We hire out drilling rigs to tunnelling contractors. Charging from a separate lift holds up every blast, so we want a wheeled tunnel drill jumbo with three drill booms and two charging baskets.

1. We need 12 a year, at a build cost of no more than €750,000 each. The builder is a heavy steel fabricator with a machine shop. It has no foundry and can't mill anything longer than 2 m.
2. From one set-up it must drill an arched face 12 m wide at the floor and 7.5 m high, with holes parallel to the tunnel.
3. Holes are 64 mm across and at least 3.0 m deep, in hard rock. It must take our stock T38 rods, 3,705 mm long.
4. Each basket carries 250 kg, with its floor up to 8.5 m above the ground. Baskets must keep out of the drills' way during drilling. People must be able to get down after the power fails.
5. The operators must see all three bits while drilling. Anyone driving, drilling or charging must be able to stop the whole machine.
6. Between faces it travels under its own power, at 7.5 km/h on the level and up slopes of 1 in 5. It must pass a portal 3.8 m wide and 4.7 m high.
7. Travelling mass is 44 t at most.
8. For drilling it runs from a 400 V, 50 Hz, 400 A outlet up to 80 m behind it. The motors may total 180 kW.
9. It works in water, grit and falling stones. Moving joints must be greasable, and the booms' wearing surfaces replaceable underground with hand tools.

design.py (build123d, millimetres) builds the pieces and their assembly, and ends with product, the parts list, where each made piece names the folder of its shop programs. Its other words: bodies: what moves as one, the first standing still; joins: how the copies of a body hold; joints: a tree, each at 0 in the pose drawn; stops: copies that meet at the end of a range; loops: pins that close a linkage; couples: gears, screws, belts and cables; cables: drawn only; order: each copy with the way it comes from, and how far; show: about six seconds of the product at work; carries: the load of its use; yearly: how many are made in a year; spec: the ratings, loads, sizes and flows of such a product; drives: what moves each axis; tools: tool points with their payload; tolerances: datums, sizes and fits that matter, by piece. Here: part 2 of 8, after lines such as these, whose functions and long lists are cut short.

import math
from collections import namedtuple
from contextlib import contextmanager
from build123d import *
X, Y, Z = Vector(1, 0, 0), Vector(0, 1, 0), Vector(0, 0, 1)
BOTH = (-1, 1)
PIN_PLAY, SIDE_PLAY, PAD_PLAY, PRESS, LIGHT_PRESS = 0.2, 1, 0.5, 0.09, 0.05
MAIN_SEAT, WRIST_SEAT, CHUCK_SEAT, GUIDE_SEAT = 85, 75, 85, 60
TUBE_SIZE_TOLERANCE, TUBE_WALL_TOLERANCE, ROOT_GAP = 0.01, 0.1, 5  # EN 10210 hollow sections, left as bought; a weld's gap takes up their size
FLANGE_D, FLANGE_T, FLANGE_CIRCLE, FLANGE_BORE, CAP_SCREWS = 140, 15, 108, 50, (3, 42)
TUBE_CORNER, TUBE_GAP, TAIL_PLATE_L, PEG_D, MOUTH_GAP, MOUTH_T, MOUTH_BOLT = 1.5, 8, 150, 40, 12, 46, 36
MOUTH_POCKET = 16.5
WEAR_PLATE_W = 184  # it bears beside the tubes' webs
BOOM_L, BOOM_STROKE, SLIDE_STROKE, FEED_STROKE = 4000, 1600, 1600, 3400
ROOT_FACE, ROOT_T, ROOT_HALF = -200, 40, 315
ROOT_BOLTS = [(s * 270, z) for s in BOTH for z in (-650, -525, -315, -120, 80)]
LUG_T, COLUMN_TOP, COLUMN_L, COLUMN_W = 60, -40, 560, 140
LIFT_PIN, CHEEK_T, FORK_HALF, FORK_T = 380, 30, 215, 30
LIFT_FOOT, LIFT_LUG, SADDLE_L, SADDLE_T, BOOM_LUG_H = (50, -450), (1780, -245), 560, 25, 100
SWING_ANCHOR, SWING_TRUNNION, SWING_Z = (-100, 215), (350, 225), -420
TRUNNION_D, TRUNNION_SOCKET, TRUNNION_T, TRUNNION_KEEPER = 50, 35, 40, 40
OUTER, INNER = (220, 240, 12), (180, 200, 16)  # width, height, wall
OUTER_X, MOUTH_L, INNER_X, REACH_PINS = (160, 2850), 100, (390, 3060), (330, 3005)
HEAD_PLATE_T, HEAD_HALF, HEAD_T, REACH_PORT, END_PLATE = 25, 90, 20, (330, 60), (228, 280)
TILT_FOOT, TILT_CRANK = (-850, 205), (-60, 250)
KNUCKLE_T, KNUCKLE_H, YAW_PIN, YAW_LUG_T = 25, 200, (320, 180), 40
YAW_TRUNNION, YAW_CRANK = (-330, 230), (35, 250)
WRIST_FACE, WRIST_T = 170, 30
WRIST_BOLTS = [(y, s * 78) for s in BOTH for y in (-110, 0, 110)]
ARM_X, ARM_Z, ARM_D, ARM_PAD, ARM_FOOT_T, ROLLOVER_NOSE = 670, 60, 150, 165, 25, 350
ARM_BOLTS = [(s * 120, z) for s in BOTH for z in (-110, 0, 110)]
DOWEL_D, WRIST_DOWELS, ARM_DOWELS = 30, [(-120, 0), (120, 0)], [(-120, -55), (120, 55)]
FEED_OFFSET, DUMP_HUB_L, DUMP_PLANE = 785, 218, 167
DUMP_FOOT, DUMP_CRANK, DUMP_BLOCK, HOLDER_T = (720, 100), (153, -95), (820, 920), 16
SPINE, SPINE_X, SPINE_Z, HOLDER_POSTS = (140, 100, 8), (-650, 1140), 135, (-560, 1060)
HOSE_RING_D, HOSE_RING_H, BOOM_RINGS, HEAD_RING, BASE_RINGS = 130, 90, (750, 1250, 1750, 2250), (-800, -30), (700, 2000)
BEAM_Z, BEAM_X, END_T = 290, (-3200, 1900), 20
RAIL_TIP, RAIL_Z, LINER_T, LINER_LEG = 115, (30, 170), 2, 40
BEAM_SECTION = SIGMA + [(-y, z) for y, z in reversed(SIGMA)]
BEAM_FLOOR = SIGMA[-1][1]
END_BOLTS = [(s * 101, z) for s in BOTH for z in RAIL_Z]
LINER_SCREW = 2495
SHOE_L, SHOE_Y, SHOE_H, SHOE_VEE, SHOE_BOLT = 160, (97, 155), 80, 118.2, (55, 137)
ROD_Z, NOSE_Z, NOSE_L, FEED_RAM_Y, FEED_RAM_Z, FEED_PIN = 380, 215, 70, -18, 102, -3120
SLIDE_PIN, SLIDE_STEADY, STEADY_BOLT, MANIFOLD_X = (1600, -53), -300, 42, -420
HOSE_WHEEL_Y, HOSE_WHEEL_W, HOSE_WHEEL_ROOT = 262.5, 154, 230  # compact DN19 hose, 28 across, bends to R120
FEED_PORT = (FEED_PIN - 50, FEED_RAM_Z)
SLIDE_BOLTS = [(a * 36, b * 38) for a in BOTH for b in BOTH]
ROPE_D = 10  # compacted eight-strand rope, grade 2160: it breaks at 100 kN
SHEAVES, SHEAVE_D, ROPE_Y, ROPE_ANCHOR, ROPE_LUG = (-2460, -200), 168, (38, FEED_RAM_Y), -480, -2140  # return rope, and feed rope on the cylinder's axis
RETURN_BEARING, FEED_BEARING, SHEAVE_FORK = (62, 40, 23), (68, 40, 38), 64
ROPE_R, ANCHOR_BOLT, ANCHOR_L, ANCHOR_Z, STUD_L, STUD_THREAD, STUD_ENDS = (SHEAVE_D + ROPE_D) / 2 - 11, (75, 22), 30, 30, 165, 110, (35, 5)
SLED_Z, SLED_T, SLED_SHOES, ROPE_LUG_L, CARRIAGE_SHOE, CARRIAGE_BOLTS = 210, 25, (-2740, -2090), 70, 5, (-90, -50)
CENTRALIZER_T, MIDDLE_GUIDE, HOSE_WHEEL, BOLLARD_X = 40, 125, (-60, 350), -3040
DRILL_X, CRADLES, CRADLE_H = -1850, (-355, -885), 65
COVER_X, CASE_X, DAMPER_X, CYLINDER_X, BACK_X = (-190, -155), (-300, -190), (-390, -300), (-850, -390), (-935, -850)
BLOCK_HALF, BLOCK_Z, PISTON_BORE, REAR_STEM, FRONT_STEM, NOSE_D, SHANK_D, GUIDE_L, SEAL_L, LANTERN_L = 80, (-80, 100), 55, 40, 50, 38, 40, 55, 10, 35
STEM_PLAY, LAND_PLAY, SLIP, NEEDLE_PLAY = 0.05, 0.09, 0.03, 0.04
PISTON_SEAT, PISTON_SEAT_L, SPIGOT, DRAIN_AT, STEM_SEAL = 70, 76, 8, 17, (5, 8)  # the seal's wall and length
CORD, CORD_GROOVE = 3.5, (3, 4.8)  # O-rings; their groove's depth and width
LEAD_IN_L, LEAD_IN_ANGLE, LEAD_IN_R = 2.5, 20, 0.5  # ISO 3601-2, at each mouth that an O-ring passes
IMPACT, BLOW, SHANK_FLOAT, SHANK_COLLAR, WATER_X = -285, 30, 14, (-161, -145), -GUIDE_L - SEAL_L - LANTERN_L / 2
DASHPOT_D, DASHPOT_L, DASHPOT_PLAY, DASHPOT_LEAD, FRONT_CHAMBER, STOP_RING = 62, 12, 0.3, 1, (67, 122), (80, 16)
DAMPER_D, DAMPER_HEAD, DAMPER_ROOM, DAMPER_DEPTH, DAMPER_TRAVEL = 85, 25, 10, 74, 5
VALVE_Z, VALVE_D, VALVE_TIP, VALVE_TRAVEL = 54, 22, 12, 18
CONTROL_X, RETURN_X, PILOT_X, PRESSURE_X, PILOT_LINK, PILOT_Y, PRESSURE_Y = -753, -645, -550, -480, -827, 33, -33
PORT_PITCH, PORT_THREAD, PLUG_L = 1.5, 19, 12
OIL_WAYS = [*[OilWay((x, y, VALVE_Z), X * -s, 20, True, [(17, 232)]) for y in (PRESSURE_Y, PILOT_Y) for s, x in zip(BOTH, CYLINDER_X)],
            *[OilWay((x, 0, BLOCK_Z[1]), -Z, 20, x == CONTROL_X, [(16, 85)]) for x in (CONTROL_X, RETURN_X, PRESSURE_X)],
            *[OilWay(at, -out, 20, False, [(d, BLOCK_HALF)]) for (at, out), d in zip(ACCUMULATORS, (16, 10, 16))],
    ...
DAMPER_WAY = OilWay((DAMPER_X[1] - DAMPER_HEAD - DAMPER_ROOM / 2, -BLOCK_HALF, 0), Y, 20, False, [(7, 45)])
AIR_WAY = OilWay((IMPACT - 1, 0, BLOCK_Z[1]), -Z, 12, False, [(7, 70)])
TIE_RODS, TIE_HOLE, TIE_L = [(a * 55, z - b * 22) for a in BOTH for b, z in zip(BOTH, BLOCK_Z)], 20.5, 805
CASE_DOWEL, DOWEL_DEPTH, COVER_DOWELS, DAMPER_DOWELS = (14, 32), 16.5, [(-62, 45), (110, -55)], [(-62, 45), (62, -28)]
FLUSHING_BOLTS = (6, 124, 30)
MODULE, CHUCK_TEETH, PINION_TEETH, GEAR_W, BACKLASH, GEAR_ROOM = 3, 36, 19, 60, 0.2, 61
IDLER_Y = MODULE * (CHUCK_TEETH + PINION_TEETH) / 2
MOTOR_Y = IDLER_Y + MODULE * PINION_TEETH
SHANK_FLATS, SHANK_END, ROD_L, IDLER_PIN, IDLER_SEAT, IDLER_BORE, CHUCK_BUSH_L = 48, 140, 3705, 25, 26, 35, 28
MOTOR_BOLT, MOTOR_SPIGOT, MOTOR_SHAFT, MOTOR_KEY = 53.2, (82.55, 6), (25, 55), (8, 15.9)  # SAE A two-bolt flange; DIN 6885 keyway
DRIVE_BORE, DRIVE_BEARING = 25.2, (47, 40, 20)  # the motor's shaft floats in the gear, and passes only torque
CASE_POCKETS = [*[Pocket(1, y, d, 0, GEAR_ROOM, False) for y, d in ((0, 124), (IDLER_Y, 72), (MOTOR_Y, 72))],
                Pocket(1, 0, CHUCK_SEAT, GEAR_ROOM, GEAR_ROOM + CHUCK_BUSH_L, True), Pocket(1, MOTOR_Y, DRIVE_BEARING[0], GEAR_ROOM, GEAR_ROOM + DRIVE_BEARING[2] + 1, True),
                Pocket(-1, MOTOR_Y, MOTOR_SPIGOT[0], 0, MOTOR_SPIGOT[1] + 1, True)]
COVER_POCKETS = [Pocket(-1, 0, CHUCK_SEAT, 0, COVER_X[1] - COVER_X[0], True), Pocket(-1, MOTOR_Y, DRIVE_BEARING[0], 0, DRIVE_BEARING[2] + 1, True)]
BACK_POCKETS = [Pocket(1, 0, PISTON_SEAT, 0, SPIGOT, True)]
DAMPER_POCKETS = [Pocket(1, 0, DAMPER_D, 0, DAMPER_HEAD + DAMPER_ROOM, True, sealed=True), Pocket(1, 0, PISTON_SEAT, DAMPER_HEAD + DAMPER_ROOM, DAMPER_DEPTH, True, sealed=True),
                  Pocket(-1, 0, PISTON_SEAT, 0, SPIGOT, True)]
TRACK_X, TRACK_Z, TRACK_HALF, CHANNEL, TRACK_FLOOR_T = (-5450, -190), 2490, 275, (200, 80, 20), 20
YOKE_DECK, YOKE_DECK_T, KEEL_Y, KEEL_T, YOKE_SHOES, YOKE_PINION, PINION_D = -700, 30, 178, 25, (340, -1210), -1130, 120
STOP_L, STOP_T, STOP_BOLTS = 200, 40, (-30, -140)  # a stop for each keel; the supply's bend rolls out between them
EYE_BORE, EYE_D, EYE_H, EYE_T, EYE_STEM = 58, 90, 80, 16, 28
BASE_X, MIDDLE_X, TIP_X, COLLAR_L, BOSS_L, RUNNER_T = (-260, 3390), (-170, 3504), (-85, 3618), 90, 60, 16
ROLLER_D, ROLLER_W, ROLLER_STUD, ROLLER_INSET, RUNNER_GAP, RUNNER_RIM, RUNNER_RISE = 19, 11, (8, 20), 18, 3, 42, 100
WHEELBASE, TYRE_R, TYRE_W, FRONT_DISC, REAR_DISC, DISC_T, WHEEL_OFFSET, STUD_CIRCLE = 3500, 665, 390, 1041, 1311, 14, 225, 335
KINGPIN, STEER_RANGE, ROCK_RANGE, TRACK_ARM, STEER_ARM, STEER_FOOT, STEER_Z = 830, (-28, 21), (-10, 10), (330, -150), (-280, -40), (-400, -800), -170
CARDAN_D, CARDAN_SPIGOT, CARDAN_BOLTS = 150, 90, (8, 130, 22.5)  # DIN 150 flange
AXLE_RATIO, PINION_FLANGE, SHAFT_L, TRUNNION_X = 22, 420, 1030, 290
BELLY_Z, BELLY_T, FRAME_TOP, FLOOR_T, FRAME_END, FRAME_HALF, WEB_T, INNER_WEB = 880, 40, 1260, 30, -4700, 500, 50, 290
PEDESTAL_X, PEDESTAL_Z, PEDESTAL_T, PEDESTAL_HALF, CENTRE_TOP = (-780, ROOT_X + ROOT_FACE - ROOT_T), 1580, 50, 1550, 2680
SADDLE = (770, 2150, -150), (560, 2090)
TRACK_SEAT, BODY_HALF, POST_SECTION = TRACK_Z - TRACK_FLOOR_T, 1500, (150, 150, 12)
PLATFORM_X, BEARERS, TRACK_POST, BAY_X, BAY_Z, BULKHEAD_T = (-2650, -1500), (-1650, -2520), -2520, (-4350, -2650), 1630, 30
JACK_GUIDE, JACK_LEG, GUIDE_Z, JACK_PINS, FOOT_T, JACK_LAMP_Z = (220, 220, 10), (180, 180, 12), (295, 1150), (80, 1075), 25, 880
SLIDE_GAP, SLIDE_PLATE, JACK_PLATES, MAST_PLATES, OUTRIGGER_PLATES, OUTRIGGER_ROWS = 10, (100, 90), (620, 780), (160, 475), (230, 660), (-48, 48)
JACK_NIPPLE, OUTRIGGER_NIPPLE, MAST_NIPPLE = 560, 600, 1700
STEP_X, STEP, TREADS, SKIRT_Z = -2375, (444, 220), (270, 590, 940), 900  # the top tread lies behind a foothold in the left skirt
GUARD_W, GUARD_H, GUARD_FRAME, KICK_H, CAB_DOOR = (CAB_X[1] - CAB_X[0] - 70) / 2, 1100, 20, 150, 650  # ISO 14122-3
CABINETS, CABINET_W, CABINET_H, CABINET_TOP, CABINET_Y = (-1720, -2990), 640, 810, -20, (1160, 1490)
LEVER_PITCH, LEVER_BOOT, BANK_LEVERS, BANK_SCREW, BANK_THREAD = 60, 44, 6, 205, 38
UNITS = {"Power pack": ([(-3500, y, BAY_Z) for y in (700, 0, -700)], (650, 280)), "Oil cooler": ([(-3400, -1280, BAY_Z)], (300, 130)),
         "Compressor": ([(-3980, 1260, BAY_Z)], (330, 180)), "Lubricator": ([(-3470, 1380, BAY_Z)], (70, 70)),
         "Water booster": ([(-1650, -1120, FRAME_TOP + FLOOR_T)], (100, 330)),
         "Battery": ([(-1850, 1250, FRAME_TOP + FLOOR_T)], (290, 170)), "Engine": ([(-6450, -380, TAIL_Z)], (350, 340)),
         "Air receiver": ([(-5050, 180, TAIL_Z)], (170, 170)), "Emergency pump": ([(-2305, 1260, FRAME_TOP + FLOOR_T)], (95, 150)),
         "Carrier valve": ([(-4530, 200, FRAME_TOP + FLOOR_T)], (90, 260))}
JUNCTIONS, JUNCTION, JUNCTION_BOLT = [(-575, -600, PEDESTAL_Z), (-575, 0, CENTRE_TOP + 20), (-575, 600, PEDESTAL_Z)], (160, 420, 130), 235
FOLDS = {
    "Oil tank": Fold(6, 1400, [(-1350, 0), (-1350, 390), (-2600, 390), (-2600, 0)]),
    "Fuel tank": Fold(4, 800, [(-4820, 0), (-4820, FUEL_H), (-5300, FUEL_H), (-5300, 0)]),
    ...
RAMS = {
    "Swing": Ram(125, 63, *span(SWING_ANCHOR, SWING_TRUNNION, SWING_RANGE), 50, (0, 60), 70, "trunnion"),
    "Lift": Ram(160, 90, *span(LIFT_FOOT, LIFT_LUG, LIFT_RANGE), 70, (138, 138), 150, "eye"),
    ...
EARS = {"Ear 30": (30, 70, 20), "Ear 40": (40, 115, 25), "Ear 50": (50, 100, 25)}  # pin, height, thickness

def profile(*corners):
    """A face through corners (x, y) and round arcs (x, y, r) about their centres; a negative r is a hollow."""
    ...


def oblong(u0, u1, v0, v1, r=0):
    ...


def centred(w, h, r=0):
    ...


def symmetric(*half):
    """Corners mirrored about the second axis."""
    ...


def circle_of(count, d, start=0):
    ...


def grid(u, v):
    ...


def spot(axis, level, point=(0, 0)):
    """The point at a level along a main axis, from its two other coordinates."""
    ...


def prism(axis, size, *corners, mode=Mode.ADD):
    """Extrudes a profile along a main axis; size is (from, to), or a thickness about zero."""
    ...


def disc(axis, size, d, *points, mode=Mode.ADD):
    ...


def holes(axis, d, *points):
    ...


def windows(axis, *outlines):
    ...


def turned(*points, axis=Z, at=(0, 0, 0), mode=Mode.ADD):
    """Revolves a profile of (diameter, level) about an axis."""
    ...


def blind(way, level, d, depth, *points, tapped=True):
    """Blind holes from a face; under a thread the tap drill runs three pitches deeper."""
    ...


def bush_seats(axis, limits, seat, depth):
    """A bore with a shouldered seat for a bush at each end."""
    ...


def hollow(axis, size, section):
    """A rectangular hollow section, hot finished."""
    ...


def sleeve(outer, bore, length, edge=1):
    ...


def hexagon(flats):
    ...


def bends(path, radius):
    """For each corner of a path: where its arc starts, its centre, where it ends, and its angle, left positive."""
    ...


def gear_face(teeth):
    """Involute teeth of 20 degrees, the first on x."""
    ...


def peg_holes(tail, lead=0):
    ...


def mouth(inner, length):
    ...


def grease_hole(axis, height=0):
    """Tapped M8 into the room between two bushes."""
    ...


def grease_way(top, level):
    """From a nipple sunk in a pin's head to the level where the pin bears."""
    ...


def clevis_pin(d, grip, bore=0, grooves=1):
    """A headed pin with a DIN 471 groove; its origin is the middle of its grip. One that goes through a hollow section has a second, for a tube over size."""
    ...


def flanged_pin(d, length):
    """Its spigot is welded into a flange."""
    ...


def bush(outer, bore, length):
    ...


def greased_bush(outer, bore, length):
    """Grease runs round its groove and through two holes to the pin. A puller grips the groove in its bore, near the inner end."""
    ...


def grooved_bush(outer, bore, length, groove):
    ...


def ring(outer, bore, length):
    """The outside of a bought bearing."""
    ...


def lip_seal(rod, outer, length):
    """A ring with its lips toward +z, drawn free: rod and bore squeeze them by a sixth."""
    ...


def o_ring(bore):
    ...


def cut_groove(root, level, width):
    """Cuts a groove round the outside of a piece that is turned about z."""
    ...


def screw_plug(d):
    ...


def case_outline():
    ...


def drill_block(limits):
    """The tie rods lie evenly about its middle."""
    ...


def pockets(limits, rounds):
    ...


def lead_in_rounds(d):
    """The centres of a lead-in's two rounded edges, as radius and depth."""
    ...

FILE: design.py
def lead_in(d, at, way):
    """A cone with rounded edges, which eases an O-ring into a bore."""
    rim, end = d / 2 + LEAD_IN_L, 2 * LEAD_IN_L
    section = profile((0, -1), (rim, -1), (rim, 0), *[(*centre, -LEAD_IN_R) for centre in lead_in_rounds(d)], (d / 2, end), (0, end))
    revolve(Plane(at, z_dir=way) * (Plane.XZ * section), Axis(at, way), mode=Mode.SUBTRACT)


def ports(*ways):
    for way in ways:
        turned((0, 0), (way.thread, 0), (way.thread, PORT_THREAD), (0, PORT_THREAD), axis=way.along, at=way.mouth, mode=Mode.SUBTRACT)
        for d, depth in [(way.thread - PORT_PITCH, PORT_THREAD + 3 * PORT_PITCH), *way.bores]:
            turned((0, 0), (d, 0), (d, depth), (0, depth + 0.3 * d), axis=way.along, at=way.mouth, mode=Mode.SUBTRACT)


def piston_guide(stem, dashpot=False):
    """A slip fit in the cylinder, whose end face is z = 0; what stands proud centres the next housing, which keeps it in.
    The stem runs in oil from the working chamber. That oil drains from a gallery ahead of the seal, which sees only return pressure."""
    d, back, seal = PISTON_SEAT - SLIP, -PISTON_SEAT_L, stem + 2 * STEM_SEAL[0]
    end = [(stem, back + DASHPOT_L), (DASHPOT_D, back + DASHPOT_L), (DASHPOT_D, back)] if dashpot else [(stem, back + 1), (stem + 2, back)]
    with BuildPart() as p:
        turned(*end, (d - 2, back), (d, back + 1), (d, SPIGOT - 1), (d - 2, SPIGOT), (seal, SPIGOT), (seal, SPIGOT - STEM_SEAL[1]),
               (stem + 3, SPIGOT - STEM_SEAL[1]), (stem + 3, -DRAIN_AT - 4), (stem, -DRAIN_AT - 6))
        cut_groove(PISTON_SEAT - 2 * CORD_GROOVE[0], -6, CORD_GROOVE[1])
        cut_groove(PISTON_SEAT - 5, -DRAIN_AT, 8)
        holes(Y, 5, (0, -DRAIN_AT))
    return p.part


def damper_seals():
    """The bore and the place of the seal on the damper's tail, and on its head."""
    return (PISTON_SEAT, DAMPER_X[1] - DAMPER_DEPTH + 20), (DAMPER_D, DAMPER_X[1] - 12)


def liner_places():
    """Each liner's corner lies over a rail's tip; its screwed leg faces away from the beam's waist."""
    middle, tip = sum(BEAM_X) / 2, RAIL_TIP + LINER_T * math.sqrt(2)
    return [Plane((middle, s * tip, z), x_dir=X * s * up, z_dir=(0, -s, -up)) for s in BOTH for up, z in zip(BOTH, RAIL_Z)]


def liner_screw(place):
    """One screw fixes a liner's end; the rest may creep in its adhesive as the aluminium warms."""
    return place.from_local_coords((LINER_SCREW, LINER_LEG / 2, 0)), -place.z_dir


def sheave(bearing):
    outer, _, width = bearing
    half = [(outer, width / 2), (outer + 20, width / 2), (outer + 20, 10), (SHEAVE_D, 10)]
    with BuildPart() as p:
        turned(*half, *((d, -z) for d, z in reversed(half)))
        cut_groove(2 * ROPE_R, 0, ROPE_D + 1)
        Torus(ROPE_R, (ROPE_D + 1) / 2, mode=Mode.SUBTRACT)
    return p.part


def eye_level(section, rise=0):
    """Of the hose eye on the mouth that a section runs in; that of its runner rises above it."""
    return section[1] / 2 + MOUTH_T + EYE_H + rise


def roller_seats(section):
    """Where the shoulder of each of a runner's rollers lies, two to a face, and the way it faces. The holes are drilled to suit the measured tube."""
    half = lambda way: (section[0] if way.Y else section[1]) / 2
    return [(out * (half(out) + PAD_PLAY + ROLLER_D / 2) - inward * (half(inward) - ROLLER_INSET), inward) for out in (Y, Z, -Y, -Z) for inward in (out.cross(X), X.cross(out))]


def runner(section):
    """A frame round a telescope section. However the hoses at its peak cock it, only its eight rollers bear, and it rolls."""
    w, h, _ = section
    room, r = 2 * (ROLLER_D + RUNNER_GAP), 26
    with BuildPart() as p:
        prism(X, RUNNER_T, *symmetric(*[(w / 2 + RUNNER_RIM - r, s * (h / 2 + RUNNER_RIM - r), r) for s in BOTH], (50, h / 2 + RUNNER_RIM),
                                      (EYE_T, eye_level(section, RUNNER_RISE) - EYE_H)))
        windows(X, centred(w + 2 * RUNNER_GAP, h + 2 * RUNNER_GAP, 2 * RUNNER_GAP))
        windows(X, centred(w - 2 * ROLLER_INSET, h + room))
        windows(X, centred(w + room, h - 2 * ROLLER_INSET))
        for axis, size in (Y, h), (Z, w):
            holes(axis, ROLLER_STUD[0], *[(0, s * ((size + ROLLER_D) / 2 + PAD_PLAY)) for s in BOTH])
    return p.part


def wear_plate(length, width, gap, d, *points):
    """The tube's face is z = 0."""
    with BuildPart() as p:
        prism(Z, (0, gap - PAD_PLAY), *centred(length, width))
        holes(Z, d, *points)
    return p.part


def half_collar(section, thickness, side, top):
    """Two of them are pressed onto a tube from opposite corners, and welded to it and across their gaps."""
    w, h, wall = section
    y, z, end = w / 2 + side, h / 2 + top, ROOT_GAP - h / 2
    with BuildPart() as p:
        prism(X, thickness, (w / 2, end), (y, end), (y - side, z - side, side), (side - y, z - side, side), (-y, h / 2), (w / 2 - wall, h / 2 - wall, -wall))
    return p.part


def trunnion_bracket(foot, back, front):
    with BuildPart() as p:
        prism(Z, TRUNNION_T, (back, foot), (front, foot), (0, 0, 55))
        holes(Z, TRUNNION_D)
        holes(Z, 12, (0, -TRUNNION_KEEPER))
    return p.part


def unit_bolts(level):
    return [(x + u, y + v) for places, half in UNITS.values() for x, y, z in places if z == level for u, v in grid(*half)]


def junction_bolts(level):
    return [(x, y + s * JUNCTION_BOLT) for x, y, z in JUNCTIONS if z == level for s in BOTH]


def stop_bolts():
    return [(TRACK_X[0] + x, s * KEEL_Y) for x in STOP_BOLTS for s in BOTH]


def reel_screws():
    """Five to each edge of the cover."""
    corners = [Vector(p) for p in circle_of(4, 840)]
    return [tuple(a + (b - a) * k / 5)[:2] for a, b in zip(corners, corners[1:] + corners[:1]) for k in range(5)]


def grommet(d, wall):
    """The cables pierce its membrane."""
    with BuildPart() as p:
        turned((0, 3), (d + 6, 3), (d + 6, 0), (d, 0), (d, -wall), (d + 3, -wall), (d - 2, -wall - 4), (d - 8, -wall - 4), (d - 8, 2), (0, 2))
    return p.part


def feet(unit):
    u, v = UNITS[unit][1]
    prism(Z, (0, 15), *centred(2 * u + 50, 2 * v + 50, 20))
    disc(Z, (0, 15), 17.5, *grid(u, v), mode=Mode.SUBTRACT)


def belly_bolts():
    """For the front axle, the travel drive and the rear axle's two bearings."""
    return (grid(170, 385), [(x - WHEELBASE / 2, y) for x, y in grid(200, 215)], [(x - WHEELBASE, y) for x, y in grid(TRUNNION_X, 190)])


def end_of(fold):
    """The outline of the plate that closes a folded shell."""
    ends = [Vector(fold.path[0]), Vector(fold.path[-1])]
    arcs = bends(fold.path, 2.5 * fold.t)
    first, last = (e + (a - c).normalized() * fold.t / 2 for e, a, c in zip(ends, (arcs[0][0], arcs[-1][2]), (arcs[0][1], arcs[-1][1])))
    return (first.X, first.Y), *((c.X, c.Y, 3 * fold.t) for _, c, _, _ in arcs), (last.X, last.Y)


def on_hood(x, y):
    """The plane of the hood's slope at a place."""
    fold = FOLDS["Hood"]
    high, low = (spot(Y, y, corner) for corner in fold.path[1:3])
    along = (high - low).normalized()
    return Plane(low + along * (x - low.X) / along.X + Z * fold.t / 2 / along.X, along, along.cross(Y))


def cabinet_outline():
    """Back and door frame stand up above the roof, and hang from the track."""
    return oblong(-CABINET_W / 2 - 1.5, CABINET_W / 2 + 1.5, -CABINET_H - 1.5, 0)


def sector(inner, outer, start, end, width):
    """Part of a ring about y, between two angles from x toward z."""
    revolve(Rot(0, -start, 0) * profile(*oblong(inner, outer, -width / 2, width / 2)), Axis((0, 0, 0), -Y), end - start)


def journal(way, level, d, room=0, mode=Mode.ADD):
    """The shaft with its collar by which a bought unit's moving part runs in the fixed one, or with room its seat."""
    turned((0, 0), (d + room / 2, 0), (d + room / 2, 40 - room), (d + 30 + room, 40 - room), (d + 30 + room, 70 + room), (0, 70 + room), axis=way, at=spot(way, level), mode=mode)


def axle_middle():
    turned((0, -250), (220, -250), (390, -90), (390, 90), (220, 250), (0, 250), axis=Y)


def steering_knuckle(hand):
    with BuildPart() as p:
        prism(X, 150, *[(hand * y, z) for y, z in ((-70, -145), (150, -145), (150, 145), (-70, 145), (-70, 91), (105, 91), (105, -91), (-70, -91))])
        disc(Z, 200, 69.8)
        turned((0, 150), (300, 150), (340, REAR_DISC - KINGPIN - 201), (0, REAR_DISC - KINGPIN - 201), axis=Y * hand)
        arms = [(x, hand * y) for x, y in (TRACK_ARM, STEER_ARM)]
        for arm in arms:
            for low, high in (24.5, 66), (-46, -24.5):
                prism(Z, (STEER_Z + low, STEER_Z + high), (0, 0, 65), (*arm, 40))
        disc(Z, (STEER_Z - 25, STEER_Z + 25), 120)
        holes(Z, 40, *arms)
        journal(Y * -hand, hand * (REAR_DISC - KINGPIN - 200), 100, 0.5, Mode.SUBTRACT)
    return p.part


def wheel_hub(half_shaft):
    with BuildPart() as p:
        turned((0, -200), (420, -200), (420, -50), (385, -40), (385, 0), (280, 0), (280, 60), (260, 70), (250, 165), (120, 170), (110, 185), (0, 185))
        disc(Z, (160, 178), 20, *circle_of(12, 215))  # the planet carrier's bolts and pins
        disc(Z, (160, 174), 40, *circle_of(3, 150, 15))
        journal(-Z, -200, 100)
        if half_shaft:
            disc(Z, (-half_shaft, -260), 55)
        blind(-Z, 0, 20, 50, *circle_of(10, STUD_CIRCLE))
    return p.part


def drive_flange(way, level):
    turned((0, -2.3), (CARDAN_SPIGOT - SLIP, -2.3), (CARDAN_SPIGOT - SLIP, 0), (CARDAN_D, 0), (CARDAN_D, 29), (0, 29), axis=way, at=spot(way, level))
    holes(X, 12, *circle_of(*CARDAN_BOLTS))


def wire_mesh(length, height):
    with BuildPart() as p:
        prism(Y, 4, *centred(length, height))
        across, up = round(length / 85), round(height / 170)  # mesh opening
        w, h = (length - 4) / across, (height - 4) / up
        windows(Y, *[oblong(u, u + w - 4, v, v + h - 4) for u in (4 - length / 2 + i * w for i in range(across)) for v in (4 - height / 2 + k * h for k in range(up))])
    return p.part


def guard_panel(length, height):
    """Mesh in a frame, with a kick plate; it stands on z = 0."""
    side, top = length / 2 - GUARD_FRAME, height - GUARD_FRAME
    mesh = Pos(Z * (top + KICK_H) / 2) * wire_mesh(2 * side + 8, top - KICK_H + 8)
    with BuildPart() as p:
        prism(Y, GUARD_FRAME, *oblong(-length / 2, length / 2, 0, height))
        windows(Y, oblong(-side, side, GUARD_FRAME, top))
        prism(Y, 2, *oblong(-side, side, GUARD_FRAME, KICK_H))
        add(mesh)
    return p.part


def switchgear(width, height, depth):
    """A unit for the cabinet's back plate, with a lug above and below."""
    with BuildPart() as p:
        prism(Y, (0, depth), *centred(width, height, 6))
        prism(Y, (0, 6), *centred(40, height + 60, 6))
        holes(Y, 9, *[(0, s * (height / 2 + 15)) for s in BOTH])
    return p.part


def pedestal_outline():
    return symmetric((PEDESTAL_HALF, PEDESTAL_Z), (PEDESTAL_HALF, TRACK_SEAT), (SADDLE[0][0] - SADDLE[0][2], TRACK_SEAT), *SADDLE, (ROOT_HALF, SADDLE[1][1]), (ROOT_HALF, CENTRE_TOP))


def skirt():
    prism(Y, 10, (PLATFORM_X[1], SKIRT_Z), (PLATFORM_X[1], FRAME_TOP + FLOOR_T), (BAY_X[1], FRAME_TOP + FLOOR_T), (BAY_X[1], BAY_Z), (BAY_X[0], BAY_Z), (BAY_X[0], SKIRT_Z))
    holes(Y, 1680, (-WHEELBASE, TYRE_R))


def jack_guide(top):
    with BuildPart() as p:
        hollow(Z, (GUIDE_Z[0], top), JACK_GUIDE)
        holes(X, 60, (0, JACK_PINS[1]))
        holes(Y, 45, (0, 1020))
        holes(X, 8, (0, JACK_NIPPLE))
    return p.part


def levers(count, foot):
    """A row of two-axis levers in their boots; the outer ones are taller."""
    for k in range(count):
        top = foot + (200 if k in (0, count - 1) else 120)
        turned((0, foot), (LEVER_BOOT, foot), (14, foot + 46), (12, top - 40), (32, top - 25), (26, top), (0, top), at=Y * LEVER_PITCH * (k - (count - 1) / 2))


# Pivots and slides

def make_main_bush():
    return greased_bush(MAIN_SEAT, 70, 60)


def make_wrist_bush():
    return bush(WRIST_SEAT, 60, 55)


def make_dump_bush():
    return bush(115, 100, 70)


def make_swing_pin():
    return flanged_pin(70, COLUMN_L + 2 * (LUG_T + SIDE_PLAY))


def make_lift_pin():
    return flanged_pin(70, 2 * (FORK_HALF + FORK_T))


def make_tilt_pin():
    return flanged_pin(60, 2 * (HEAD_HALF + SIDE_PLAY + KNUCKLE_T))


def make_feed_swing_pin():
    return flanged_pin(60, KNUCKLE_H + 2 * (YAW_LUG_T + SIDE_PLAY))


def make_pin_flange():
    with BuildPart() as p:
        disc(Z, (0, FLANGE_T), FLANGE_D)
        holes(Z, FLANGE_BORE)
        holes(Z, 13.5, *circle_of(3, FLANGE_CIRCLE))
    return p.part


def make_wear_plate_peg():
    with BuildPart() as p:
        d, half = PEG_D + PRESS, TUBE_GAP - 1
        turned((0, -half), (d - 1, -half), (d, 0.5 - half), (d, half - 0.5), (d - 1, half), (0, half))
    return p.part


def make_tail_wear_plate():
    return wear_plate(TAIL_PLATE_L, WEAR_PLATE_W, TUBE_GAP, PEG_D)


def make_mouth_wear_plate():
    return wear_plate(COLLAR_L, WEAR_PLATE_W, MOUTH_POCKET, 16.5, (0, -MOUTH_BOLT), (0, 0), (0, MOUTH_BOLT))


def make_slide_wear_plate():
    return wear_plate(*SLIDE_PLATE, SLIDE_GAP, PEG_D)


def make_trunnion_pin():
    with BuildPart() as p:
        d, end = TRUNNION_D - PIN_PLAY, -TRUNNION_T - TRUNNION_SOCKET
        turned((0, end), (d - 2, end), (d, end + 1), (d, 0), (106, 0), (106, 8), (0, 8))
        grease_way(8, -TRUNNION_T - TRUNNION_SOCKET / 2)
        holes(Z, 13.5, (TRUNNION_KEEPER, 0))
    return p.part


def make_grease_nipple():
    with BuildPart() as p:
        turned((0, -8), (8, -8), (8, 0), (4.5, 0), (4.5, 6), (6.5, 8), (4, 11), (0, 11))
        prism(Z, (0, 4), *hexagon(9))
    return p.part


def make_boom_lug():
    with BuildPart() as p:
        half = SADDLE_L / 2 - 30
        prism(Y, CHEEK_T, *symmetric((0, 0, 70), (135, 25, -40), (half, BOOM_LUG_H - 15), (half, BOOM_LUG_H)))
        holes(Y, 70)
    return p.part


def make_hose_ring():
    """Its foot stands on the plane z = -HOSE_RING_H."""
    with BuildPart() as p:
        prism(X, 16, (-35, -HOSE_RING_H), (35, -HOSE_RING_H), (0, 0, HOSE_RING_D / 2 + 16))
        holes(X, HOSE_RING_D)
    return p.part


def make_ring_eye():
    """For a hose bundle or a harness; its foot stands on the plane z = -EYE_H."""
    with BuildPart() as p:
        disc(X, EYE_T, EYE_D)
        prism(X, EYE_T, *oblong(-EYE_STEM / 2, EYE_STEM / 2, -EYE_H, 0))
        holes(X, EYE_BORE)
    return p.part


# Drill boom

def make_root_plate():
    with BuildPart() as p:
        prism(X, (ROOT_FACE - ROOT_T, ROOT_FACE), *oblong(-ROOT_HALF, ROOT_HALF, -700, 140, 50))
        holes(X, 26, *ROOT_BOLTS)
    return p.part


def make_root_lug():
    with BuildPart() as p:
        prism(Z, LUG_T, (ROOT_FACE, -170), (0, 0, 95), (ROOT_FACE, 170))
        holes(Z, 70)
        blind(-Z, LUG_T / 2, 12, 24, *circle_of(3, FLANGE_CIRCLE))
    return p.part


def make_post_column():
    with BuildPart() as p:
        prism(Z, (COLUMN_TOP - COLUMN_L, COLUMN_TOP), *oblong(-70, 110, -COLUMN_W / 2, COLUMN_W / 2, 15))
        bush_seats(Z, (COLUMN_TOP - COLUMN_L, COLUMN_TOP), MAIN_SEAT, 60)
        grease_hole(Y, COLUMN_TOP - 120)
    return p.part


def make_post_cheek():
    with BuildPart() as p:
        foot = (LIFT_PIN + LIFT_FOOT[0], LIFT_FOOT[1])
        prism(Y, CHEEK_T, (20, -585), (360, -585), (*foot, 75), (410, -240, -55), (LIFT_PIN, 0, 105), (62, 37, -80), (20, -43))
        holes(Y, 140.2, (LIFT_PIN, 0))
        holes(Y, 70, foot)
    return p.part


def make_post_web():
    with BuildPart() as p:
        prism(Z, WEB_T, *oblong(110, 400, -COLUMN_W / 2, COLUMN_W / 2))
    return p.part


def make_post_hub():
    with BuildPart() as p:
        sleeve(140, MAIN_SEAT, 2 * (FORK_HALF - SIDE_PLAY))
        grease_hole(Y)
    return p.part


def make_swing_bracket():
    return trunnion_bracket(COLUMN_W / 2 + CHEEK_T - SWING_TRUNNION[1], -300, 20)


def make_lift_saddle():
    """It leads a cylinder's lugs, or a telescope's tail plate, into the webs of the tube."""
    with BuildPart() as p:
        prism(Z, SADDLE_T, *centred(SADDLE_L, OUTER[0] - 10, 40))
    return p.part


def make_outer_boom():
    with BuildPart() as p:
        hollow(X, OUTER_X, OUTER)
        holes(Y, 40, (REACH_PINS[0], 0))
        holes(Y, 26, REACH_PORT)
    return p.part


def make_boom_mouth():
    with BuildPart() as p:
        mouth(INNER, MOUTH_L)
    return p.part


def make_fork_plate():
    with BuildPart() as p:
        prism(X, (OUTER_X[0] - FORK_T, OUTER_X[0]), *centred(2 * FORK_HALF, OUTER[1]))
        holes(X, 90)
    return p.part


def make_fork_ear():
    with BuildPart() as p:
        prism(Y, FORK_T, (0, 0, 100), (130, -OUTER[1] / 2), (260, -OUTER[1] / 2), (260, OUTER[1] / 2), (130, OUTER[1] / 2))
        holes(Y, 70)
        holes(Y, 12, *circle_of(3, FLANGE_CIRCLE))
    return p.part


def make_fork_gusset():
    with BuildPart() as p:
        prism(Z, 12, (135, -235), (260, -235), (600, -75), (600, 75), (260, 235), (135, 235))
    return p.part


def make_inner_boom():
    with BuildPart() as p:
        hollow(X, INNER_X, INNER)
        holes(Y, 40, (REACH_PINS[1], 0))
        peg_holes(INNER_X[0])
    return p.part


def make_end_plate():
    """It closes an inner boom or a telescope's tip, and stiffens a yoke's tower."""
    with BuildPart() as p:
        prism(X, (0, HEAD_PLATE_T), *centred(*END_PLATE, 25))
        holes(X, 65, (0, 40))
    return p.part


def make_head_cheek():
    with BuildPart() as p:
        back = INNER_X[1] + HEAD_PLATE_T - BOOM_L
        prism(Y, HEAD_T, (back, -115), (0, 0, 85), (-770, 100), (*TILT_FOOT, 55), (back, 125))
        holes(Y, 120.2)
        holes(Y, 50, TILT_FOOT)
    return p.part


def make_head_web():
    with BuildPart() as p:
        prism(Z, 12, *oblong(INNER_X[1] + HEAD_PLATE_T - BOOM_L, -90, HEAD_T - HEAD_HALF, HEAD_HALF - HEAD_T))
    return p.part


def make_head_hub():
    with BuildPart() as p:
        sleeve(120, WRIST_SEAT, 2 * HEAD_HALF)
        grease_hole(Y)
    return p.part


def make_knuckle_cheek():
    with BuildPart() as p:
        prism(Y, KNUCKLE_T, (0, 0, 85), (255, 65), (255, 310), (*TILT_CRANK, 60))
        holes(Y, 60)
        holes(Y, 50, TILT_CRANK)
        holes(Y, 12, *circle_of(3, FLANGE_CIRCLE))
    return p.part


def make_knuckle_plate():
    with BuildPart() as p:
        half = HEAD_HALF + SIDE_PLAY
        prism(Z, YAW_LUG_T, (-170, -half), (0, 0, half), (-170, half))
        holes(Z, 120.2)
    return p.part


def make_knuckle_hub():
    with BuildPart() as p:
        sleeve(120, WRIST_SEAT, KNUCKLE_H)
        grease_hole(Y)
    return p.part


def make_feed_swing_bracket():
    return trunnion_bracket(HEAD_HALF + SIDE_PLAY + KNUCKLE_T - YAW_TRUNNION[1], -5, 255)


def make_wrist_plate():
    with BuildPart() as p:
        prism(X, (WRIST_FACE, WRIST_FACE + WRIST_T), *centred(340, 330, 70))
        holes(X, 22, *WRIST_BOLTS)
        holes(X, DOWEL_D, *WRIST_DOWELS)
    return p.part


def make_wrist_lug():
    with BuildPart() as p:
        prism(Z, YAW_LUG_T, (WRIST_FACE, -120), (WRIST_FACE, 120), (0, 0, 74))
        holes(Z, 60)
        holes(Z, 12, *circle_of(3, FLANGE_CIRCLE))
    return p.part


def make_wrist_ear():
    with BuildPart() as p:
        prism(Z, 25, (WRIST_FACE, 20), (WRIST_FACE, 160), (*YAW_CRANK, 48))
        holes(Z, 50, YAW_CRANK)
    return p.part


def make_rollover_shaft():
    with BuildPart() as p:
        foot = WRIST_FACE + WRIST_T - ARM_X
        turned((0, foot), (320, foot), (320, foot + 50), (280, foot + 59), (179.6, foot + 59), (179.6, 311), (240, 311), (220, ROLLOVER_NOSE), (0, ROLLOVER_NOSE), axis=X)
        blind(X, foot, 20, 36, *WRIST_BOLTS)
        disc(X, (foot - 24, foot), DOWEL_D - 0.05, *WRIST_DOWELS)
        blind(-X, ROLLOVER_NOSE, 12, 28, *circle_of(*CAP_SCREWS))
    return p.part


def make_rollover_housing():
    with BuildPart() as p:
        turned((180, -410), (320, -410), (320, -340), (300, -335), (300, -290), (316, -285), (316, -255), (300, -250), (300, 240), (270, 310), (180, 310), axis=X)
        prism(Y, (95, ARM_PAD), *centred(300, 280, 20))
        blind(-Y, ARM_PAD, 20, 40, *ARM_BOLTS)
        disc(Y, (ARM_PAD, ARM_PAD + 24), DOWEL_D - 0.05, *ARM_DOWELS)
    return p.part


def make_arm_foot():
    with BuildPart() as p:
        prism(Y, ARM_FOOT_T, *centred(310, 310, 25))
        holes(Y, 22, *ARM_BOLTS)
        holes(Y, DOWEL_D, *ARM_DOWELS)
    return p.part


def make_cross_arm():
    with BuildPart() as p:
        shoulder = FEED_OFFSET - DUMP_HUB_L / 2 - SIDE_PLAY
        end = shoulder + DUMP_HUB_L + 2 * SIDE_PLAY
        turned((0, ARM_PAD + ARM_FOOT_T), (ARM_D, ARM_PAD + ARM_FOOT_T), (ARM_D, shoulder), (100 - PIN_PLAY, shoulder), (100 - PIN_PLAY, end - 2), (96 - PIN_PLAY, end), (0, end))
        blind(-Z, end, 12, 28, *circle_of(*CAP_SCREWS))
    return p.part


def make_arm_gusset():
    with BuildPart() as p:
        prism(X, 20, (0, -140), (20, -140), (340, ARM_Z - ARM_D / 2 - 15), (340, ARM_Z - ARM_D / 2), (0, ARM_Z - ARM_D / 2))
    return p.part


def make_arm_cap():
    with BuildPart() as p:
        disc(Z, (0, 12), ARM_D)
        holes(Z, 13.5, *circle_of(*CAP_SCREWS))
    return p.part


def make_dump_lever():
    with BuildPart() as p:
        prism(Y, EARS["Ear 50"][2], (0, 0, 98), (*DUMP_CRANK, 50))
        holes(Y, ARM_D + 0.2)
        holes(Y, 50, DUMP_CRANK)
    return p.part


def make_holder_spine():
    with BuildPart() as p:
        hollow(X, SPINE_X, SPINE)
    return p.part


def make_holder_cheek():
    with BuildPart() as p:
        prism(Y, HOLDER_T, (-380, 105), (0, 0, 110), (DUMP_BLOCK[0], 25), (DUMP_BLOCK[0], 160), (-380, 160))
        holes(Y, 160.2)
    return p.part


def make_holder_hub():
    with BuildPart() as p:
        sleeve(160, 115, DUMP_HUB_L)
        grease_hole(Y)
    return p.part


def make_holder_post():
    with BuildPart() as p:
        top = BEAM_Z + RAIL_Z[0] - SHOE_H / 2
        prism(X, SHOE_L, (SPINE[0] / 2, 105), (88, 105), (SHOE_Y[1], 205), (SHOE_Y[1], top), (SPINE[0] / 2, top))
        holes(Y, 30, (0, BEAM_Z + SLIDE_PIN[1]))
        blind(-Z, top, 12, 24, *[(s * SHOE_BOLT[0], SHOE_BOLT[1]) for s in BOTH])
    return p.part


def make_dump_block():
    with BuildPart() as p:
        (under, top), side, outer = (SPINE_Z + s * SPINE[1] / 2 for s in BOTH), SPINE[0] / 2, -DUMP_PLANE - 70
        prism(X, DUMP_BLOCK[1] - DUMP_BLOCK[0], (outer, 15), (side + 26, 15), (side + 26, under), (-side, under), (-side, top), (outer, top))
    return p.part

# Feed

def make_feed_beam():
    with BuildPart() as p:
        prism(X, BEAM_X, *BEAM_SECTION)
        holes(Y, 30, (FEED_PIN, FEED_RAM_Z))
        holes(Y, 22, FEED_PORT)
        holes(Y, 10, *[(MANIFOLD_X + s * 70, 100) for s in BOTH])
        holes(Z, 13.5, *[(SLIDE_PIN[0] + x, y) for x, y in SLIDE_BOLTS])
        holes(Z, 13.5, *[(SLIDE_STEADY, s * STEADY_BOLT) for s in BOTH])
        holes(Y, 56, (SHEAVES[1], FEED_RAM_Z))  # the feed sheave's pin goes in here
        for s, y in zip(BOTH, ROPE_Y):
            x = ROPE_ANCHOR + s * ANCHOR_BOLT[0]
            disc(Z, (0, BEAM_FLOOR), 13.5, *[(x, y + k * ANCHOR_BOLT[1]) for k in BOTH], mode=Mode.SUBTRACT)
            disc(Z, (0, BEAM_FLOOR), 56, *[(x + k * 40, y) for k in BOTH], mode=Mode.SUBTRACT)  # a spanner reaches the rope nuts from below
        blind(X, BEAM_X[0], 10, 24, *END_BOLTS)
        blind(-X, BEAM_X[1], 10, 24, *END_BOLTS)
        for place in liner_places():
            at, out = liner_screw(place)
            turned((0, 0), (8, 0), (8, 15), (6.8, 15), (6.8, 18), (0, 20), axis=-out, at=at, mode=Mode.SUBTRACT)
    return p.part


def make_rail_liner():
    with BuildPart() as p:
        prism(X, BEAM_X[1] - BEAM_X[0], (0, 0), (LINER_LEG, 0), (LINER_LEG, LINER_T), (LINER_T, LINER_T), (LINER_T, LINER_LEG), (0, LINER_LEG))
        holes(Z, 9, (LINER_SCREW, LINER_LEG / 2))
    return p.part


def make_slide_shoe():
    with BuildPart() as p:
        depth = SHOE_VEE - SHOE_Y[0]
        prism(X, SHOE_L, *oblong(*SHOE_Y, -SHOE_H / 2, SHOE_H / 2))
        windows(X, ((SHOE_Y[0], -depth), (SHOE_VEE, 0), (SHOE_Y[0], depth)))
        holes(Z, 13.5, *[(s * SHOE_BOLT[0], SHOE_BOLT[1]) for s in BOTH])
    return p.part


def make_slide_clevis():
    with BuildPart() as p:
        prism(X, 100, *symmetric((52, 0), (52, -85), (26, -85), (26, -20)))
        holes(Y, 30, (0, SLIDE_PIN[1]))
        blind(-Z, 0, 12, 26, *SLIDE_BOLTS)
    return p.part


def make_slide_steady():
    """It holds the slide cylinder's barrel near the gland against buckling."""
    with BuildPart() as p:
        prism(X, 30, *symmetric((58, 0), (58, -40), (0, SLIDE_PIN[1], 48)))
        holes(X, round(1.2 * RAMS["Slide"].bore + 1), (0, SLIDE_PIN[1]))
        blind(-Z, 0, 12, 23, *[(0, s * STEADY_BOLT) for s in BOTH])
    return p.part


def make_rope_anchor():
    with BuildPart() as p:
        prism(X, ANCHOR_L, *symmetric((35, 0), (35, 26), (29, 32)))
        holes(X, 16.5, (0, ANCHOR_Z - BEAM_FLOOR))
        holes(Z, 12, (0, -ANCHOR_BOLT[1]), (0, ANCHOR_BOLT[1]))
    return p.part


def make_rope_stud():
    with BuildPart() as p:
        turned((0, 0), (16, 0), (16, STUD_THREAD), (18, STUD_THREAD + 2), (18, STUD_L), (0, STUD_L))
    return p.part


def make_rope_nut():
    with BuildPart() as p:
        prism(Z, (0, 14.8), *hexagon(24))
        disc(Z, (14.8, 19.6), 21)
        holes(Z, 16)
    return p.part


def make_hose_manifold():
    with BuildPart() as p:
        prism(Z, 30, *symmetric((90, 70), (90, 98), (45, 98), (0, HOSE_WHEEL_Y, 62)))
        holes(Z, 90, (0, HOSE_WHEEL_Y))
        holes(Y, 11, (-70, 0), (70, 0))
    return p.part


def make_tail_plate():
    with BuildPart() as p:
        prism(X, END_T, *oblong(-125, 125, -5, 205, 20))
        holes(X, 11, *END_BOLTS)
    return p.part


def make_nose_plate():
    with BuildPart() as p:
        prism(X, END_T, *symmetric((100, 15, 25), (100, 200, 25), (70, 315)))
        holes(X, 11, *END_BOLTS)
    return p.part


def make_nose_stem():
    with BuildPart() as p:
        disc(Z, (0, NOSE_L), 140)
        blind(-Z, NOSE_L, 20, 36)
    return p.part


def make_nose_pad():
    with BuildPart() as p:
        turned((0, -30), (20, -30), (20, 0), (170, 0), (170, 75), (160, 90), (140, 95), (0, 95))
    return p.part


def make_centralizer():
    with BuildPart() as p:
        prism(X, CENTRALIZER_T, *symmetric((70, SLED_Z + SLED_T), (55, 320), (85, ROD_Z, 28), (35, ROD_Z + 35, 35)))
        holes(X, 70, (0, ROD_Z))
    return p.part


def make_rod_guide():
    return clevis_pin(70, CENTRALIZER_T, 41)


def make_return_sheave():
    return sheave(RETURN_BEARING)


def make_feed_sheave():
    return sheave(FEED_BEARING)


def make_return_sheave_bearing():
    return ring(*RETURN_BEARING)


def make_feed_sheave_bearing():
    return ring(*FEED_BEARING)


def make_guide_carriage():
    with BuildPart() as p:
        prism(Z, (0, SLED_T), *oblong(-135, 150, -185, 185, 15))
        holes(Z, 12, *[(CARRIAGE_SHOE + x, y) for x, y in grid(*SHOE_BOLT)])
        holes(Z, 17.5, *[(x, FEED_RAM_Y) for x in CARRIAGE_BOLTS])
    return p.part


def make_hose_wheel():
    with BuildPart() as p:
        half = [(40, HOSE_WHEEL_W / 2), (290, HOSE_WHEEL_W / 2), (290, HOSE_WHEEL_W / 2 - 10), (HOSE_WHEEL_ROOT, HOSE_WHEEL_W / 2 - 10)]
        turned(*half, *((d, -z) for d, z in reversed(half)))
        holes(Z, 64, *circle_of(5, 136))
    return p.part


def make_drill_sled():
    with BuildPart() as p:
        prism(Z, (0, SLED_T), *oblong(BEAM_X[0], -135 - FEED_STROKE / 2, -SHOE_Y[1], SHOE_Y[1], 20))
        windows(Z, oblong(-2600, -2250, -80, 80, 30))
        holes(Z, 40, (BOLLARD_X, 0))
        holes(Z, 12, *[(at + x, y) for at in SLED_SHOES for x, y in grid(*SHOE_BOLT)])
        holes(Z, 17.5, *[(DRILL_X + x, s * 25) for x in CRADLES for s in BOTH])
    return p.part


def make_rope_lug():
    with BuildPart() as p:
        prism(Y, 32, *oblong(-ROPE_LUG_L / 2, ROPE_LUG_L / 2, -48, 0))
        holes(X, 16, (0, FEED_RAM_Z + ROPE_R - SLED_Z))
    return p.part


# Rock drill

def make_drill_cradle():
    with BuildPart() as p:
        prism(Z, (0, CRADLE_H), *centred(70, 150, 8))
        holes(Z, 17.5, (0, -25), (0, 25))
    return p.part


def make_drill_cylinder():
    with BuildPart() as p:
        drill_block(CYLINDER_X)
        holes(X, PISTON_BORE)
        drilled = PISTON_SEAT - 0.5
        for s, x in zip(BOTH, CYLINDER_X):
            turned((0, 0), (PISTON_SEAT, 0), (PISTON_SEAT, PISTON_SEAT_L), (drilled, PISTON_SEAT_L), (0, PISTON_SEAT_L + 0.3 * drilled), axis=X * -s, at=X * x, mode=Mode.SUBTRACT)
            lead_in(PISTON_SEAT, X * x, X * -s)
        blind(-X, CYLINDER_X[1], *FRONT_CHAMBER, tapped=False)
        ports(*OIL_WAYS)
    return p.part


def make_damper_housing():
    with BuildPart() as p:
        drill_block(DAMPER_X)
        pockets(DAMPER_X, DAMPER_POCKETS)
        holes(X, FRONT_STEM + 2)
        ports(DAMPER_WAY)
        blind(-X, DAMPER_X[1], CASE_DOWEL[0], DOWEL_DEPTH, *DAMPER_DOWELS, tapped=False)
        blind(Z, BLOCK_Z[0], 16, 26, (CRADLES[0], -25), (CRADLES[0], 25))
    return p.part


def make_damper_piston():
    """The shank's end rests on its nose, on 710 mm2; oil holds its head against the gear case."""
    with BuildPart() as p:
        tail, head, face = PISTON_SEAT - LAND_PLAY, DAMPER_D - LAND_PLAY, DAMPER_X[1]
        back, step = face - DAMPER_DEPTH + DAMPER_TRAVEL, face - DAMPER_HEAD - DAMPER_ROOM
        turned((FRONT_STEM + 2, back), (tail - 2, back), (tail, back + 1), (tail, face - DAMPER_HEAD), (head, face - DAMPER_HEAD), (head, face), (66, face), (66, IMPACT),
               (NOSE_D + 2, IMPACT), (NOSE_D + 2, step + 6), (FRONT_STEM + 2, step))
        for bore, x in damper_seals():
            cut_groove(bore - 2 * CORD_GROOVE[0], x, CORD_GROOVE[1])
    return p.part


def make_o_ring_64():
    return o_ring(PISTON_SEAT - 2 * CORD_GROOVE[0])


def make_o_ring_79():
    return o_ring(DAMPER_D - 2 * CORD_GROOVE[0])


def make_plug_m20():
    return screw_plug(20)


def make_plug_m24():
    return screw_plug(24)


def make_rear_piston_guide():
    return piston_guide(REAR_STEM)


def make_front_piston_guide():
    return piston_guide(FRONT_STEM, dashpot=True)


def make_stem_seal_40():
    return lip_seal(REAR_STEM, REAR_STEM + 2 * STEM_SEAL[0], STEM_SEAL[1])


def make_stem_seal_50():
    return lip_seal(FRONT_STEM, FRONT_STEM + 2 * STEM_SEAL[0], STEM_SEAL[1])


def make_rod_seal_40():
    return lip_seal(SHANK_D, GUIDE_SEAT, SEAL_L)


def make_lantern_ring():
    """It holds the water seals apart and lets the water through to the shank."""
    with BuildPart() as p:
        add(grooved_bush(GUIDE_SEAT - PIN_PLAY, SHANK_D + 5, LANTERN_L, 16))
        holes(Y, 13)
    return p.part


def make_shank_guide():
    """Oiled air comes in by its groove and blows out along the shank."""
    with BuildPart() as p:
        add(grooved_bush(GUIDE_SEAT - 0.1, SHANK_D, GUIDE_L, 10.5))
        holes(X, 5)
    return p.part


def make_set_screw_m10x20():
    with BuildPart() as p:
        turned((0, -20), (8.8, -20), (10, -19.4), (10, 0), (0, 0))
        prism(Z, (-4, 0), *hexagon(5), mode=Mode.SUBTRACT)
    return p.part


def make_impact_piston():
    """Drawn at impact. Its tail stays in the rear seal even with its collar on the dashpot's floor."""
    with BuildPart() as p:
        rear, front, land, collar = REAR_STEM - STEM_PLAY, FRONT_STEM - STEM_PLAY, PISTON_BORE - LAND_PLAY, DASHPOT_D - DASHPOT_PLAY
        tail, brake = CYLINDER_X[0] - SPIGOT - SHANK_FLOAT - 4, CYLINDER_X[1] - PISTON_SEAT_L - DASHPOT_LEAD
        shoulder, groove, neck = RETURN_X - 60, (RETURN_X - 20, PILOT_X + 5), CYLINDER_X[1] + SPIGOT + BLOW + 3
        turned((0, tail), (rear - 2, tail), (rear, tail + 2), (rear, shoulder), (land, shoulder), (land, groove[0]), (44, groove[0]), (44, groove[1]), (land, groove[1]), (land, groove[1] + 14),
               (front, groove[1] + 14), (front, brake - DASHPOT_L), (collar, brake - DASHPOT_L), (collar, brake), (front, brake),
               (front, neck), (NOSE_D, neck + 6), (NOSE_D, IMPACT - 1), (NOSE_D - 2, IMPACT), (0, IMPACT))
    return p.part


def make_valve_spool():
    """Drawn back: its front land lies behind the control way's middle, which is open to the return."""
    with BuildPart() as p:
        land, tip, edge = VALVE_D - 0.05, VALVE_TIP - 0.05, CONTROL_X - 1
        back = CYLINDER_X[0] + PLUG_L
        turned((0, back), (11, back), (11, PILOT_LINK + 5), (land, PILOT_LINK + 5), (land, edge - 50), (11, edge - 50), (11, edge - 16), (land, edge - 16), (land, edge),
               (15, edge), (15, RETURN_X - 1), (tip, RETURN_X - 1), (tip, RETURN_X + 39), (tip - 1, RETURN_X + 40), (0, RETURN_X + 40))
    return p.part


def make_back_head():
    with BuildPart() as p:
        drill_block(BACK_X)
        pockets(BACK_X, BACK_POCKETS)
        blind(-X, BACK_X[1], REAR_STEM + 2, 60, tapped=False)
        disc(Y, (0, BLOCK_HALF), 7, (BACK_X[1] - 56, 0), mode=Mode.SUBTRACT)  # vents the room behind the piston
        blind(Z, BLOCK_Z[0], 16, 26, (CRADLES[1], -25), (CRADLES[1], 25))
    return p.part


def make_gear_case():
    with BuildPart() as p:
        prism(X, CASE_X, *case_outline())
        pockets(CASE_X, CASE_POCKETS)
        holes(X, 72)
        holes(X, IDLER_SEAT, (IDLER_Y, 0))
        holes(X, DRIVE_BEARING[1] + 2, (MOTOR_Y, 0))
        holes(X, TIE_HOLE, *TIE_RODS)
        disc(Z, (0, 100), 8, (CASE_X[1] - GEAR_ROOM / 2, 0), mode=Mode.SUBTRACT)
        blind(X, CASE_X[0], 12, 24, (MOTOR_Y, -MOTOR_BOLT), (MOTOR_Y, MOTOR_BOLT))
        for s, x, points in zip(BOTH, CASE_X, (DAMPER_DOWELS, COVER_DOWELS)):
            blind(X * -s, x, CASE_DOWEL[0], DOWEL_DEPTH, *points, tapped=False)
        ports(AIR_WAY)
    return p.part


def make_gear_cover():
    with BuildPart() as p:
        prism(X, COVER_X, *case_outline())
        pockets(COVER_X, COVER_POCKETS)
        blind(X, COVER_X[0], IDLER_PIN, 16, (IDLER_Y, 0), tapped=False)
        blind(X, COVER_X[0], CASE_DOWEL[0], DOWEL_DEPTH, *COVER_DOWELS, tapped=False)
        holes(X, 20, *TIE_RODS)
        holes(X, 10, *circle_of(*FLUSHING_BOLTS))
    return p.part


def make_case_dowel():
    with BuildPart() as p:
        d, half = CASE_DOWEL[0], CASE_DOWEL[1] / 2
        turned((0, -half), (d - 1, -half), (d, 2 - half), (d, half - 2), (d - 1, half), (0, half))
    return p.part


def make_chuck_bush():
    return bush(CHUCK_SEAT, 70, CHUCK_BUSH_L)


def make_chuck_gear():
    with BuildPart() as p:
        turned((0, -59), (68, -59), (70 - PIN_PLAY, -58), (70 - PIN_PLAY, 58), (68, 59), (0, 59))
        extrude(Pos(0, 0, -GEAR_W / 2) * gear_face(CHUCK_TEETH), GEAR_W, dir=Z)
        windows(Z, hexagon(SHANK_FLATS))
    return p.part


def make_idler_gear():
    with BuildPart() as p:
        extrude(Pos(0, 0, -GEAR_W / 2) * gear_face(PINION_TEETH), GEAR_W, dir=Z)
        holes(Z, IDLER_BORE)
    return p.part


def make_needle_cage():
    return ring(IDLER_BORE, IDLER_PIN, GEAR_W / 2)


def make_idler_pin():
    """The needles run on its thinner part; only the thicker is pressed in."""
    with BuildPart() as p:
        race, seat, step, end = IDLER_PIN - NEEDLE_PLAY, IDLER_SEAT + 0.04, GEAR_ROOM + 14, 115
        turned((0, 0), (race - 2, 0), (race, 1), (race, step), (seat, step), (seat, end - 2), (seat - 2, end), (0, end))
    return p.part


def make_drive_gear():
    """It runs in a needle bearing on each side of its teeth."""
    with BuildPart() as p:
        d, back, front = DRIVE_BEARING[1] - NEEDLE_PLAY, -62, GEAR_W / 2 + DRIVE_BEARING[2]
        turned((0, back), (d - 2, back), (d, back + 1), (d, front - 1), (d - 2, front), (0, front))
        extrude(Pos(0, 0, -GEAR_W / 2) * gear_face(PINION_TEETH), GEAR_W, dir=Z)
        holes(Z, DRIVE_BORE)
        windows(Z, oblong(0, MOTOR_KEY[1], -MOTOR_KEY[0] / 2, MOTOR_KEY[0] / 2))
    return p.part


def make_needle_bearing():
    """The cup is oversize until its seat closes it."""
    return ring(DRIVE_BEARING[0] + LIGHT_PRESS, *DRIVE_BEARING[1:])
